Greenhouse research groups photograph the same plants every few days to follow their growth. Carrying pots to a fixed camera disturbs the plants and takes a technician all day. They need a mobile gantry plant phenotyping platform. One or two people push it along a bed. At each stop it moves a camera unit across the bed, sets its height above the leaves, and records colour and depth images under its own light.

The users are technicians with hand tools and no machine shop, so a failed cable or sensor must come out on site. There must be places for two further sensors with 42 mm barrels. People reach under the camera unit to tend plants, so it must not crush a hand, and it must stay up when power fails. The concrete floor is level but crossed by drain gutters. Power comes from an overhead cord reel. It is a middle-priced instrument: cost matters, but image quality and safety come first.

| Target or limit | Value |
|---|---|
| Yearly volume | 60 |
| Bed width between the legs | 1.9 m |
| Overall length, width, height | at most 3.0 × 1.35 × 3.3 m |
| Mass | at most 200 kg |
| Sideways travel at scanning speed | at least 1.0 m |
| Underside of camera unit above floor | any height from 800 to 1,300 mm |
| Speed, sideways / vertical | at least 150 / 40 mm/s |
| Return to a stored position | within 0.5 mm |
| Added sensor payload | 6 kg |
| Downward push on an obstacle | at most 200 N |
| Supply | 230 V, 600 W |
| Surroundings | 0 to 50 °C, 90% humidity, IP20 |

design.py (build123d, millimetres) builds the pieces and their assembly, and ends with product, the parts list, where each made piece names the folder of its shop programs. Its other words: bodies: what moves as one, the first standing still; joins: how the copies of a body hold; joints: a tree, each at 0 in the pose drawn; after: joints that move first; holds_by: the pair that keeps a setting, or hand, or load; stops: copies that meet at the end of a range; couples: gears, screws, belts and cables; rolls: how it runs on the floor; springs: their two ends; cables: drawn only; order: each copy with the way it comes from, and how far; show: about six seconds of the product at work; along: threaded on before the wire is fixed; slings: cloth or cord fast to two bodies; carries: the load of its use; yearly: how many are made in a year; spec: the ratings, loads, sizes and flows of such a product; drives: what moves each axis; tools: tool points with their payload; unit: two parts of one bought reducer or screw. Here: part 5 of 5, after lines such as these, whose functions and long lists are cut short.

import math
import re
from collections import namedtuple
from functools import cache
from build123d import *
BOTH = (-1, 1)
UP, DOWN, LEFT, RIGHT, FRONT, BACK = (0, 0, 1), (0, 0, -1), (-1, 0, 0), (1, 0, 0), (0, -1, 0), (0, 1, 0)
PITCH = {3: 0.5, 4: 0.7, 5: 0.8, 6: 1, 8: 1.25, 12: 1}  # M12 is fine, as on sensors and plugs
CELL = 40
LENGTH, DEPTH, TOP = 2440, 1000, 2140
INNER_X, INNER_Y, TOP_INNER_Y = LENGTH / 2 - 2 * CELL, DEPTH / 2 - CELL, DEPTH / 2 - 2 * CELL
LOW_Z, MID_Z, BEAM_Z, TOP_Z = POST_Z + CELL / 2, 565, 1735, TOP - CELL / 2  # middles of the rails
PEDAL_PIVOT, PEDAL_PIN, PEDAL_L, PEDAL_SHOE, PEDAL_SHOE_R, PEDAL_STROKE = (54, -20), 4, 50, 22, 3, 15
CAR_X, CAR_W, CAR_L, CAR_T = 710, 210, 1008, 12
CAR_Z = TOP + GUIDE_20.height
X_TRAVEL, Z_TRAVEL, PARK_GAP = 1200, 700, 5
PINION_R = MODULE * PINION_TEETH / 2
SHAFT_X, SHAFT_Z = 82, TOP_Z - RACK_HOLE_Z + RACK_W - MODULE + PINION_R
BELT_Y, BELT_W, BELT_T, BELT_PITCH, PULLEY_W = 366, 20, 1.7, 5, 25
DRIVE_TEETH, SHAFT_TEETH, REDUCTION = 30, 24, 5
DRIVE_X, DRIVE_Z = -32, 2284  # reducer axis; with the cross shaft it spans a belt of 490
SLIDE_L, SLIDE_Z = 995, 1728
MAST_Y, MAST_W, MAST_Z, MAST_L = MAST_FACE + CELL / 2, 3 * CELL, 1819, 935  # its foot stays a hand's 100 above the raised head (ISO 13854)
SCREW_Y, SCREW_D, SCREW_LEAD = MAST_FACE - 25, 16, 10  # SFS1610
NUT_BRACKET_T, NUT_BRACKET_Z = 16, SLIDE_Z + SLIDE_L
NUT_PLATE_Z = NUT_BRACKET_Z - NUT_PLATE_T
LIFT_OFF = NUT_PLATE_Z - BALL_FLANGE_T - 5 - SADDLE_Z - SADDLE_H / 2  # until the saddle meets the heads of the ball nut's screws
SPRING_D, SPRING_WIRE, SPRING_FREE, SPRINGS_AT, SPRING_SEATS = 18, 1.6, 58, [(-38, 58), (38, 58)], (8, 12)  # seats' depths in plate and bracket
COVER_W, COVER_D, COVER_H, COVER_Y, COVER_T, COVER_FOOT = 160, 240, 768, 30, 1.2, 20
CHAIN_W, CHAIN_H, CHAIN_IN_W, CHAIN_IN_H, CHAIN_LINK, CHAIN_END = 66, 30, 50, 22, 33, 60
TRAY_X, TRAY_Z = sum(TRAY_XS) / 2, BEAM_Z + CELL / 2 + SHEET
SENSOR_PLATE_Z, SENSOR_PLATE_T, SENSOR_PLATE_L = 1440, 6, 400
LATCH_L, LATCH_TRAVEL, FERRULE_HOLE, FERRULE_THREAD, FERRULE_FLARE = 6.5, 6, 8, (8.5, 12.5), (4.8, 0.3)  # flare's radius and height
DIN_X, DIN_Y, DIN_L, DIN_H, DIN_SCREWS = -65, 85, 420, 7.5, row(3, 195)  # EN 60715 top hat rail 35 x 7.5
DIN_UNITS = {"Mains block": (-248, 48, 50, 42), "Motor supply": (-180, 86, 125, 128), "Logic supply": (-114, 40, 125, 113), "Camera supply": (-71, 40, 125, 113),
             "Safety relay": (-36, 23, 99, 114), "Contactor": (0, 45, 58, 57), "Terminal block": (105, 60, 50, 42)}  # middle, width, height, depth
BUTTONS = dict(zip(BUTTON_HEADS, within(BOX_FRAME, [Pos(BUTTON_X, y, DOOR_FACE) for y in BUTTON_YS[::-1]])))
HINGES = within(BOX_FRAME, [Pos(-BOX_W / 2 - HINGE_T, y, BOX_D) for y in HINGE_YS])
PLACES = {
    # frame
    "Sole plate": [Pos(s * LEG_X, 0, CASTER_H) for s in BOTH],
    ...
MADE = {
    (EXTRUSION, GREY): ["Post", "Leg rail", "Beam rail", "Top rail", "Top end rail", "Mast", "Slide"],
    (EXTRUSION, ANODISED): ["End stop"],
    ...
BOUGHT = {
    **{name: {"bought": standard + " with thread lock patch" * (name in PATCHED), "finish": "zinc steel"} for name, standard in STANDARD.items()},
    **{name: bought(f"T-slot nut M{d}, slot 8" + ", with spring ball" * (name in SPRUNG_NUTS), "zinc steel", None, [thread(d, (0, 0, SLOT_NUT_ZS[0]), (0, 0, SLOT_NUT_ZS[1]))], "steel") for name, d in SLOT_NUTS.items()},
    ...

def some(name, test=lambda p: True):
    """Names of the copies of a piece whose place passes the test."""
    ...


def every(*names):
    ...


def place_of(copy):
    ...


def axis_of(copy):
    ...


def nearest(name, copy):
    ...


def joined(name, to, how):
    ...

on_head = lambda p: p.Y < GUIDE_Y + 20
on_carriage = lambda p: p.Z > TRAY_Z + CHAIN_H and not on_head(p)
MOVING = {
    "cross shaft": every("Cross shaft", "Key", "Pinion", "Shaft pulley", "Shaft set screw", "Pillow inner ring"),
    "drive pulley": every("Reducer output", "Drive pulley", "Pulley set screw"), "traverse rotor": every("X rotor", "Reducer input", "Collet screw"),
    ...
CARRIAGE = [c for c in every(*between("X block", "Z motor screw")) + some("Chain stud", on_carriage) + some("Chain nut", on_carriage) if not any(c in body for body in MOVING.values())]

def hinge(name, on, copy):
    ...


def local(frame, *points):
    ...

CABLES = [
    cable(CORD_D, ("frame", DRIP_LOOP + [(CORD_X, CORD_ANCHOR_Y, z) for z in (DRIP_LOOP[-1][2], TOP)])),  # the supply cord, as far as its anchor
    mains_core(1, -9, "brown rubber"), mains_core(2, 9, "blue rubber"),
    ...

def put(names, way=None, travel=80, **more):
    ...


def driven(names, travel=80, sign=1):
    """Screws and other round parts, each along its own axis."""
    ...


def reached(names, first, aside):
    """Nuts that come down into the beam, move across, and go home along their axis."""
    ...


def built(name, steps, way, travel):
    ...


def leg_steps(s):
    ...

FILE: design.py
def slid_in(s, z, *fittings):
    """Into a long rail's slots, each from the nearer end."""
    here = lambda p: s * p.Y > TOP_INNER_Y - 1 and abs(p.Z - z) <= CELL / 2 + 0.1 and abs(p.X) < INNER_X - 1
    batches = [(some(fitting, lambda p: here(p) and (p.X >= 0) == (way == RIGHT)), way) for fitting in fittings for way in (LEFT, RIGHT)]
    return [step for batch, way in batches if batch for step in put(batch, way, LENGTH)]


def beam_side(s):
    """A fascia with both its rails, its guide rail and its rack, built lying on the bench."""
    here, this_side = lambda p: s * p.Y > INNER_Y - 1, lambda p: s * p.Y > 0
    steps = [*put(some("Fascia", here)), *driven(some("Panel nut", here), 20), *put(some("Top rail", here), UP), *put(some("Beam rail", here), DOWN), *driven(some("Panel screw", here)),
             *slid_in(s, BEAM_Z, "Gusset nut", "Tray nut", "Bond nut"), *slid_in(s, TOP_Z, "X nut bar", "Stop nut", "Rack nut bar", "Sensor block nut"),
             *put(some("X rail", here), UP), *driven(some("X rail screw", here)),
             *driven(some("Rack dowel", this_side), sign=-1), *put(some("Rack", this_side), (0, -s, 0)), *driven(some("Rack screw", this_side))]
    return built(f"beam side {s}", steps, (0, s, 0), 100)


def beam_end(s):
    end = lambda p: s * p.X > INNER_X - 1
    top = lambda p: end(p) and p.Z > TOP - CELL - 1
    nuts = [step for name in ("Plate nut", "Cord anchor nut", "Lid nut") if some(name, top) for step in put(some(name, top), FRONT, DEPTH)]
    return [*built(f"end panel {s}", put(some("End panel", end)) + driven(some("Panel nut", end), 20) + put(some("Panel seal", end), UP), (s, 0, 0), 100),
            *built(f"top end rail {s}", put(some("Top end rail", top)) + nuts + driven(some("Central screw", top)), (s, 0, 0), 100), *driven(some("Panel screw", end))]


def sensor_steps(holder, sensor):
    fitted = lambda k: put(f"{holder}-{k}") + driven([f"{sensor}-{k}"]) + driven([f"{sensor} screw-{2 * k - 1}", f"{sensor} screw-{2 * k}"])
    return [step for k, copy in enumerate(some(holder), 1) for step in built(copy.lower(), fitted(k), axis_of(copy), 80)]


def bearing(name, k, way):
    return put([f"{name} outer ring-{k}", f"{name} inner ring-{k}"], way, 120)


on_tray = lambda p: p.Z < TRAY_Z + CHAIN_H
on_hanger = lambda p: on_carriage(p) and p.Y > TOP_INNER_Y - 50
on_anchor = lambda s: lambda p: on_carriage(p) and p.Y < 0 and s * (p.X - CAR_X) > 0
on_side = lambda s: lambda p: s * (p.X - CAR_X) > 0
earthed = lambda *ks: [step for name, sign in (("Earth stud", -1), ("Earth washer", 1), ("Earth nut", 1)) for step in driven([f"{name}-{k}" for k in ks], sign=sign)]
BAY_STEPS = [
    *put("Electrical plate"), *driven("Chassis nut", 20), *driven("Standoff", sign=-1), *earthed(1, 2), *driven("Cable entry"), *driven("Entry screw"),
    *driven(every("Inlet", "Network socket")), *driven("Inlet screw"), *driven("Inlet nut", 40),
    *driven("DIN rail", 160), *driven(every("Device screw")[:len(DIN_SCREWS)], 160), *driven(every(*DIN_UNITS, "Computer", "Driver", "Motion board"), 160),
    *built("breaker bracket", put("Breaker bracket") + driven("Breaker rail nut", 20) + driven("Breaker rail") + driven("Breaker rail screw"), RIGHT, 160),
    *driven(every("Device screw")[len(DIN_SCREWS):], 160), *driven("Board screw", 160)]
DOOR_STEPS = [*put("Door"), *put(every("Screen", "Screen glass"), FRONT), *driven("Screen screw"), *driven(every(*BUTTONS)), *driven("Button nut", sign=-1)]
BOX_STEPS = [
    *put("Control box"), *put("Keeper", FRONT), *earthed(3), *driven("Box gland"), *driven("Box gland nut", 120, -1),
    *[step for k in (1, 2) for step in put([f"Box leaf-{k}", f"Door leaf-{k}"], LEFT)], *driven("Box leaf screw", 30)]
DRIVE_STEPS = [
    *put("Drive bracket"), *put(every("Reducer", "Reducer output", "Reducer input"), FRONT), *driven("Reducer screw"), *put(every("X motor", "X rotor"), FRONT), *driven("X motor screw", 110), *driven("Collet screw"),
    *put("Guard back", BACK), *driven("Guard back screw"), *put("Drive pulley", BACK), *driven("Pulley set screw")]
SHAFT_STEPS = [
    *put("Cross shaft"), *bearing("Pillow", 1, FRONT), *bearing("Pillow", 2, BACK), *put("Pillow block-1", FRONT, 120), *put("Pillow block-2", BACK, 120),
    *put("Key-2", UP), *put("Shaft pulley", BACK), *driven(["Shaft set screw-3"]), *put("Belt", in_place="wound"),  # still slack, it is hung over the shaft's end onto the pulley
    *put(["Key-1", "Key-3"], UP), *driven("Pinion"), *driven(every("Shaft set screw")[:2])]
LIFT_STEPS = [
    *put("Mast"), *put(every("Z nut bar", "Mast nut", "Carrier nut"), UP, MAST_L), *driven("Mast dowel", sign=-1), *driven("Z rail"), *driven("Z rail screw"), *put("Z block", UP, 300), *put("Saddle", FRONT), *driven("Z block screw"),
    *driven("Saddle screw"), *put("Slide", DOWN, SLIDE_L),
    *built("mast foot", [*put("Mast foot"), *driven(every("Hollow dowel")[:2]), *bearing("Steady", 1, UP), *driven(every("Z buffer")[:2])], DOWN, 80), *driven("Mast foot screw"),
    *built("ball screw", put(every("Ball screw", "Ball nut")) + put("Nut plate", UP, 120) + driven("Ball nut screw"), UP, 1050), *put("Circlip", DOWN, 30),
    *put("Relief spring", UP), *put("Nut bracket", UP, 120), *driven("Nut bracket screw"), *driven("Contact switch"), *driven("Switch nut"),
    *built("mast cap", [*put("Mast cap"), *driven(every("Hollow dowel")[2:]), *driven(every("Z buffer")[2:])], UP, 120), *driven("Mast cap screw"),
    *bearing("Thrust", 1, UP), *bearing("Thrust", 2, UP), *put("Locknut", UP), *put("Coupling key-1", FRONT), *put("Motor mount", UP), *put("Coupling", UP),
    *built("lift motor", put(every("Z motor", "Z rotor")) + put("Coupling key-2", FRONT), UP, 80), *driven("Z motor screw", 160), *driven("Coupling set screw"),
    *put("Brace-1", LEFT), *put("Brace-2", RIGHT), *driven("Mast screw")]
CARRIAGE_STEPS = [
    *put("Carriage plate"), *built("lift", LIFT_STEPS, DOWN, 850), *driven("Brace screw"),
    *built("cross shaft", SHAFT_STEPS, Vector(SHAFT_X - DRIVE_X, 0, SHAFT_Z - DRIVE_Z).normalized(), 220), *driven("Pillow screw"),
    # The drive's pulley has no flanges, and slides into the belt. To change the belt, the drive slides out again, the pillow screws come out, and the shaft rolls clear on its racks.
    {"group": "traverse drive", "steps": DRIVE_STEPS}, *put("@traverse drive", path=[[0, -(PULLEY_W + BELT_W + 1) / 2, 0], [-CAR_W - 50, 0, 0]]), *driven("Drive washer"), *driven("Drive screw"),
    *put("Belt guard", BACK), *driven("Guard screw", 170), *put("Pulley hood", UP), *driven("Hood screw"), *put(every("Front cup", "Rear cup"), DOWN), *driven("Cup screw"), *put("Grommet", UP)]
riser_steps = lambda s: put(some("Riser", on_side(s))) + driven(some("Head socket", on_side(s))) + driven(some("Head socket nut", on_side(s)), sign=-1)
hanger_steps = lambda s, k: put(f"Hanger-{k}") + driven(some("Hanger nut", on_side(s)), 20) + driven(some("Key stud", on_side(s)), 20, -1) + driven([f"Hanger grommet-{k}"], 20, -1)
SHELL_STEPS = [
    *put("Head shell"), *driven("Shell nut", 20), *driven("Head end"), *driven("Grip"), *[step for s in BOTH for step in built(f"riser {s}", riser_steps(s), UP, 80)],
    *[step for s, k in zip(BOTH, (1, 2)) for step in built(f"hanger {k}", hanger_steps(s, k), DOWN, 320)], *driven("Hanger screw", 320), *driven(every("Inner plug") + every("Socket cap")[:2], 330)]
SENSOR_STEPS = [*put("Sensor plate"), *driven("Dowel"), *put("Colour camera", UP), *driven("Colour camera screw"), *put("Depth camera", DOWN), *driven("Depth camera screw"), *driven("Camera plug")]
# Every screw without a patch on the carriage, the lift and the head, the set screws too, goes in with medium thread locker.
ORDER = [
    *leg_steps(-1), *built("right leg", leg_steps(1), RIGHT, 100),
    *beam_side(-1), *beam_side(1), *put("Narrow gusset", DOWN, 150), *driven(some("Gusset screw", lambda p: abs(p.X) < INNER_X)),
    # The posts' top screws cross the key holes of the end rails' central screws, so they go in after these are tight; until then the gussets hold the sides.
    *beam_end(-1), *beam_end(1), *driven("Post top screw"), *driven("End cap"),
    *put("X block", RIGHT, 300), *put("End stop", UP), *driven("Stop screw"), *driven("X buffer", 45), *sensor_steps("Sensor block", "X sensor"), *driven("Sensor block screw"),
    *built("tray", put("Chain tray") + driven(some("Chain stud", on_tray), sign=-1), FRONT, 100), *driven("Tray screw"),
    *built("electrics", BAY_STEPS, RIGHT, 200), *driven("Plate screw", 200), *driven("Bond washer"), *driven("Bond screw"),
    *driven(every("Breaker", "Mains plug"), 40), *driven("Cord anchor"), *driven("Cord anchor screw"), *built("bay roof", put("Bay roof") + earthed(5), UP, 100), *put("Bay lid", UP), *driven("Lid screw"),
    {"group": "bay cover", "steps": put("Bay cover") + earthed(4)}, *put("@bay cover", path=[[0, 0, -80], [200, 0, 0]]), *driven("Bay cover screw"),
    *built("control box", BOX_STEPS, FRONT, 100), *driven("Box screw", 130), *built("door", DOOR_STEPS, FRONT, 100), *driven("Door leaf screw", 20), *put(every("Latch ferrule", "Latch screw"), RIGHT),
    # The carriage is hoisted on with the lift in it. Then the pillow screws are eased and tightened again, so that both pinions lie in their racks alike.
    *built("carriage", CARRIAGE_STEPS, UP, 500), *driven("X block screw"),
    *sensor_steps("Sensor carrier", "Z sensor"), *driven("Carrier screw"),
    *built("chain hanger", put("Chain hanger") + driven(some("Chain stud", on_hanger), sign=-1), LEFT, 100),
    *[step for s, name in ((-1, "Left anchor"), (1, "Right anchor")) for step in built(name.lower(), put(name) + driven(some("Chain stud", on_anchor(s)), sign=-1), (s, 0, 0), 100)], *driven("Anchor screw"),
    *put("Head flange", DOWN), *driven("Flange screw"), *built("head", SHELL_STEPS, DOWN, 100), *driven("Riser screw"), *put("Guide foot", UP), *driven("Guide foot screw"),
    *[step for s, k in zip(BOTH, (1, 2)) for step in built(f"guide {k}", put(f"Chain guide-{k}") + driven(some("Chain stud", lambda p: on_head(p) and s * (p.X - CAR_X) > 0), sign=-1), FRONT, 100)], *driven("Guide screw"),
    *put("X chain", in_place="threaded"), *put("Z chain", in_place="threaded"),  # bent by hand and laid over their studs
    *driven(some("Chain nut", lambda p: p.Y > 0), 40),
    *[step for s in BOTH for step in reached(some("Chain nut", lambda p: p.Y < 0 < s * (p.X - CAR_X)), 40, (100 * s, 0, 0))],
    *driven(every("Motor plug", "Head plug"), 40), *built("sensor plate", SENSOR_STEPS, DOWN, 180), *driven("Sensor plate screw"),
    *built("aperture plate", put("Aperture plate") + put("Lamp", UP) + driven("Lamp screw") + driven(every("Lamp plug", "Blanking plug") + ["Socket cap-3"]), DOWN, 80), *driven("Aperture screw"),
    *built("cover", put("Cover half-1") + put("Cover half-2", (1, -1, 0)) + put("Cover cap", UP), UP, COVER_H + 20), *driven("Cover screw"),
]

PINION_TURN, SCREW_TURN = 180 / (math.pi * PINION_R), 360 / SCREW_LEAD  # degrees a millimetre
LATCH_TURNS = 360 * LATCH_TRAVEL / PITCH[5]

product = {
    "name": "Mobile gantry plant phenotyping platform",
    "yearly": 60,
    "pieces": {**{name: {"folder": name.lower().replace(" ", "_"), "material": material, "finish": finish} for (material, finish), names in MADE.items() for name in names}, **BOUGHT},
    "bodies": {"frame": [], "carriage": CARRIAGE, **MOVING},
    "joins": [
        *[[cap, "Top rail-1" if place_of(cap).position.Y < 0 else "Top rail-2", "press"] for cap in some("End cap")],  # by crush ribs on plain pins
        # Studs, standoffs and nuts in sheet are self-clinching: the sheet flows into a groove under a flush head
        *[[stud, plate, "press"] for plate, test in (("Chain tray-1", on_tray), ("Chain hanger-1", on_hanger), ("Left anchor-1", on_anchor(-1)), ("Right anchor-1", on_anchor(1))) for stud in some("Chain stud", test)],
        *[[stud, nearest("Chain guide", stud), "press"] for stud in some("Chain stud", on_head)],
        *[[stud, sheet, "press"] for stud, sheet in zip(some("Earth stud"), ("Electrical plate-1", "Electrical plate-1", "Control box-1", "Bay cover-1", "Bay roof-1"))],
        *joined("Standoff", "Electrical plate-1", "press"), *joined("Chassis nut", "Electrical plate-1", "press"), *joined("Breaker rail nut", "Breaker bracket-1", "press"),
        *[[nut, nearest("End panel" if abs(place_of(nut).position.X) > INNER_X else "Fascia", nut), "press"] for nut in some("Panel nut")],
        ["Key stud-1", "Hanger-2", "press"], ["Latch ferrule-1", "Door-1", "stake"],
        *[join for name in DIN_UNITS for join in joined(name, "DIN rail-1", "snap")], ["Breaker-1", "Breaker rail-1", "snap"],  # each by its spring foot
        ["Mains plug-1", "Inlet-1", "snap"], *joined("Blanking plug", "Aperture plate-1", "snap"), *joined("Mast dowel", "Mast-1", "press"),
        *[[sleeve, "Mast cap-1" if place_of(sleeve).position.Z > CAR_Z else "Mast foot-1", "press"] for sleeve in some("Hollow dowel")],
        *[[pin, "Top rail-1" if place_of(pin).position.Y < 0 else "Top rail-2", "press"] for pin in some("Rack dowel")],
        ["Keeper-1", "Control box-1", "weld"],  # two short TIG seams
        ["Cover half-1", "Cover half-2", "weld"], *joined("Cover half", "Cover cap-1", "weld"), *joined("Head end", "Head shell-1", "weld"),  # TIG, ground flush
        *joined("Grip", "Head end", "snap"), *joined("Shell nut", "Head shell-1", "press"), *joined("Dowel", "Sensor plate-1", "press"),
        *[[nut, "Hanger-2" if place_of(nut).position.X > CAR_X else "Hanger-1", "press"] for nut in some("Hanger nut")],
        *joined("Pillow inner ring", "Cross shaft-1", "press"), ["X rotor-1", "Reducer input-1", "clamp"],
        ["Circlip-1", "Ball screw-1", "snap"],
    ],
    "joints": [
        # The slides run from buffer to buffer. The limit sensors stop the lift 5 short and the traverse 40 short; from there it only creeps, to park.
        {"name": "traverse", "type": "slide", "on": "frame", "moves": "carriage", "at": [CAR_X, 0, CAR_Z], "axis": RIGHT, "range": [PARK_GAP - X_TRAVEL, PARK_GAP]},
        {"name": "lift", "type": "slide", "on": "carriage", "moves": "nut", "at": [CAR_X, SCREW_Y, NUT_PLATE_Z], "axis": UP, "range": [PARK_GAP - Z_TRAVEL, PARK_GAP]},
        {"name": "lift-off", "type": "slide", "on": "nut", "moves": "head", "at": [CAR_X, SCREW_Y, NUT_BRACKET_Z], "axis": UP, "range": [0, LIFT_OFF], "after": {"lift": -100}, "holds_by": "load"},
        hinge("cross shaft", "carriage", "Shaft pulley-1"), hinge("drive pulley", "carriage", "Drive pulley-1"), hinge("traverse rotor", "carriage", "X rotor-1"), hinge("lift screw", "carriage", "Coupling-1"),
        {**hinge("latch", "door", "Latch screw-1"), "type": "screw", "pitch": PITCH[5], "range": [0, LATCH_TURNS]},
        {"name": "door", "type": "hinge", "on": "frame", "moves": "door", "at": list(HINGES[0].position), "axis": DOWN, "range": [0, 180], "after": {"latch": LATCH_TURNS}, "holds_by": "hand"},
        *[hinge(fork.lower(), "frame", fork) for fork in some("Swivel fork")],
        *[{**hinge(pedal.lower(), fork.lower(), pedal), "range": [-PEDAL_STROKE, 0], "holds_by": [pedal, fork]} for fork, pedal in zip(some("Swivel fork"), some("Brake pedal"))],
        *[hinge(wheel.lower(), fork.lower(), wheel) for fork, wheel in zip(some("Swivel fork"), some("Swivel wheel"))], *[hinge(wheel.lower(), "frame", wheel) for wheel in some("Rigid wheel")],
    ],
    "stops": [
        {"joint": "traverse", "at": PARK_GAP - X_TRAVEL, "between": ["Carriage plate-1", "X buffer-1"]}, {"joint": "traverse", "at": PARK_GAP, "between": ["Carriage plate-1", "X buffer-2"]},
        {"joint": "lift", "at": PARK_GAP - Z_TRAVEL, "between": ["Saddle-1", "Z buffer-1"]}, {"joint": "lift", "at": PARK_GAP, "between": ["Nut bracket-1", "Z buffer-3"]},
        {"joint": "lift-off", "at": 0, "between": ["Nut bracket-1", "Nut plate-1"]}, {"joint": "lift-off", "at": LIFT_OFF, "between": ["Saddle-1", "Ball nut screw-5"]},
        *[{"joint": pedal.lower(), "at": at, "between": [pedal, nearest(name, pedal)]} for pedal in some("Brake pedal") for at, name in ((0, "Swivel fork"), (-PEDAL_STROKE, "Swivel wheel"))],
    ],
    "couples": [
        {"follows": "cross shaft", "drive": "traverse", "ratio": PINION_TURN, "between": ["Pinion-2", "Rack-2"]},  # the front pinion and rack do the same
        {"follows": "drive pulley", "drive": "cross shaft", "between": ["Drive pulley-1", "Shaft pulley-1"], "belt": "Belt-1"},
        {"follows": "traverse rotor", "drive": "drive pulley", "ratio": REDUCTION, "between": ["Reducer input-1", "Reducer output-1"], "unit": True},
        {"follows": "lift screw", "drive": "lift", "ratio": -SCREW_TURN, "between": ["Ball screw-1", "Ball nut-1"], "unit": True},
    ],
    "slings": [["X chain-1", "frame", "carriage"], *[[chain, "carriage", "head"] for chain in some("Z chain")]],
    "springs": [{"copy": spring, "from": ["nut", local(place, (0, 0, 0))[0]], "to": ["head", local(place, (0, 0, sum(SPRING_SEATS)))[0]]} for spring, place in zip(some("Relief spring"), PLACES["Relief spring"])],
    "rolls": {"along": BACK, "wheels": [[wheel.lower(), wheel] for wheel in some("Swivel wheel")]},
    # Each motor gives 1 N m at speed and 1.2 at rest. Traverse: x 5 x 24/30 x 0.9 over the pinion's 18 mm. Lift: x 0.9 on a lead of 10, and upward only.
    "drives": [{"joint": "traverse", "by": ["X motor-1", "X rotor-1"], "rated": 200, "peak": 240, "speed": 200, "brake": True},
               {"joint": "lift", "by": ["Z motor-1", "Z rotor-1"], "rated": 565, "peak": 680, "speed": 50, "brake": True}],
    "tools": [{"on": "Sensor plate-1", "at": [CAR_X, 0, SENSOR_PLATE_Z], "payload_kg": 6}],
    "carries": [{"on": ["Sensor plate-1"], "newtons": 60}],
    "cables": CABLES,
    "order": ORDER,
    "show": [{"move": {"lift": -400}, "seconds": 1}, {"light": True, "seconds": 0.5}, {"move": {"traverse": -600}, "seconds": 1}, {"move": {"traverse": -1150, "lift": -650}, "seconds": 1},
             {"move": {"roll": 400}, "seconds": 1}, {"move": {"traverse": 0}, "seconds": 1.5}, {"move": {"lift": 0}, "seconds": 1}],
    "spec": {"size": [2700, 1300, 2900], "grams": 161000, "volts": 230, "watts": 600, "ip": 20},
}
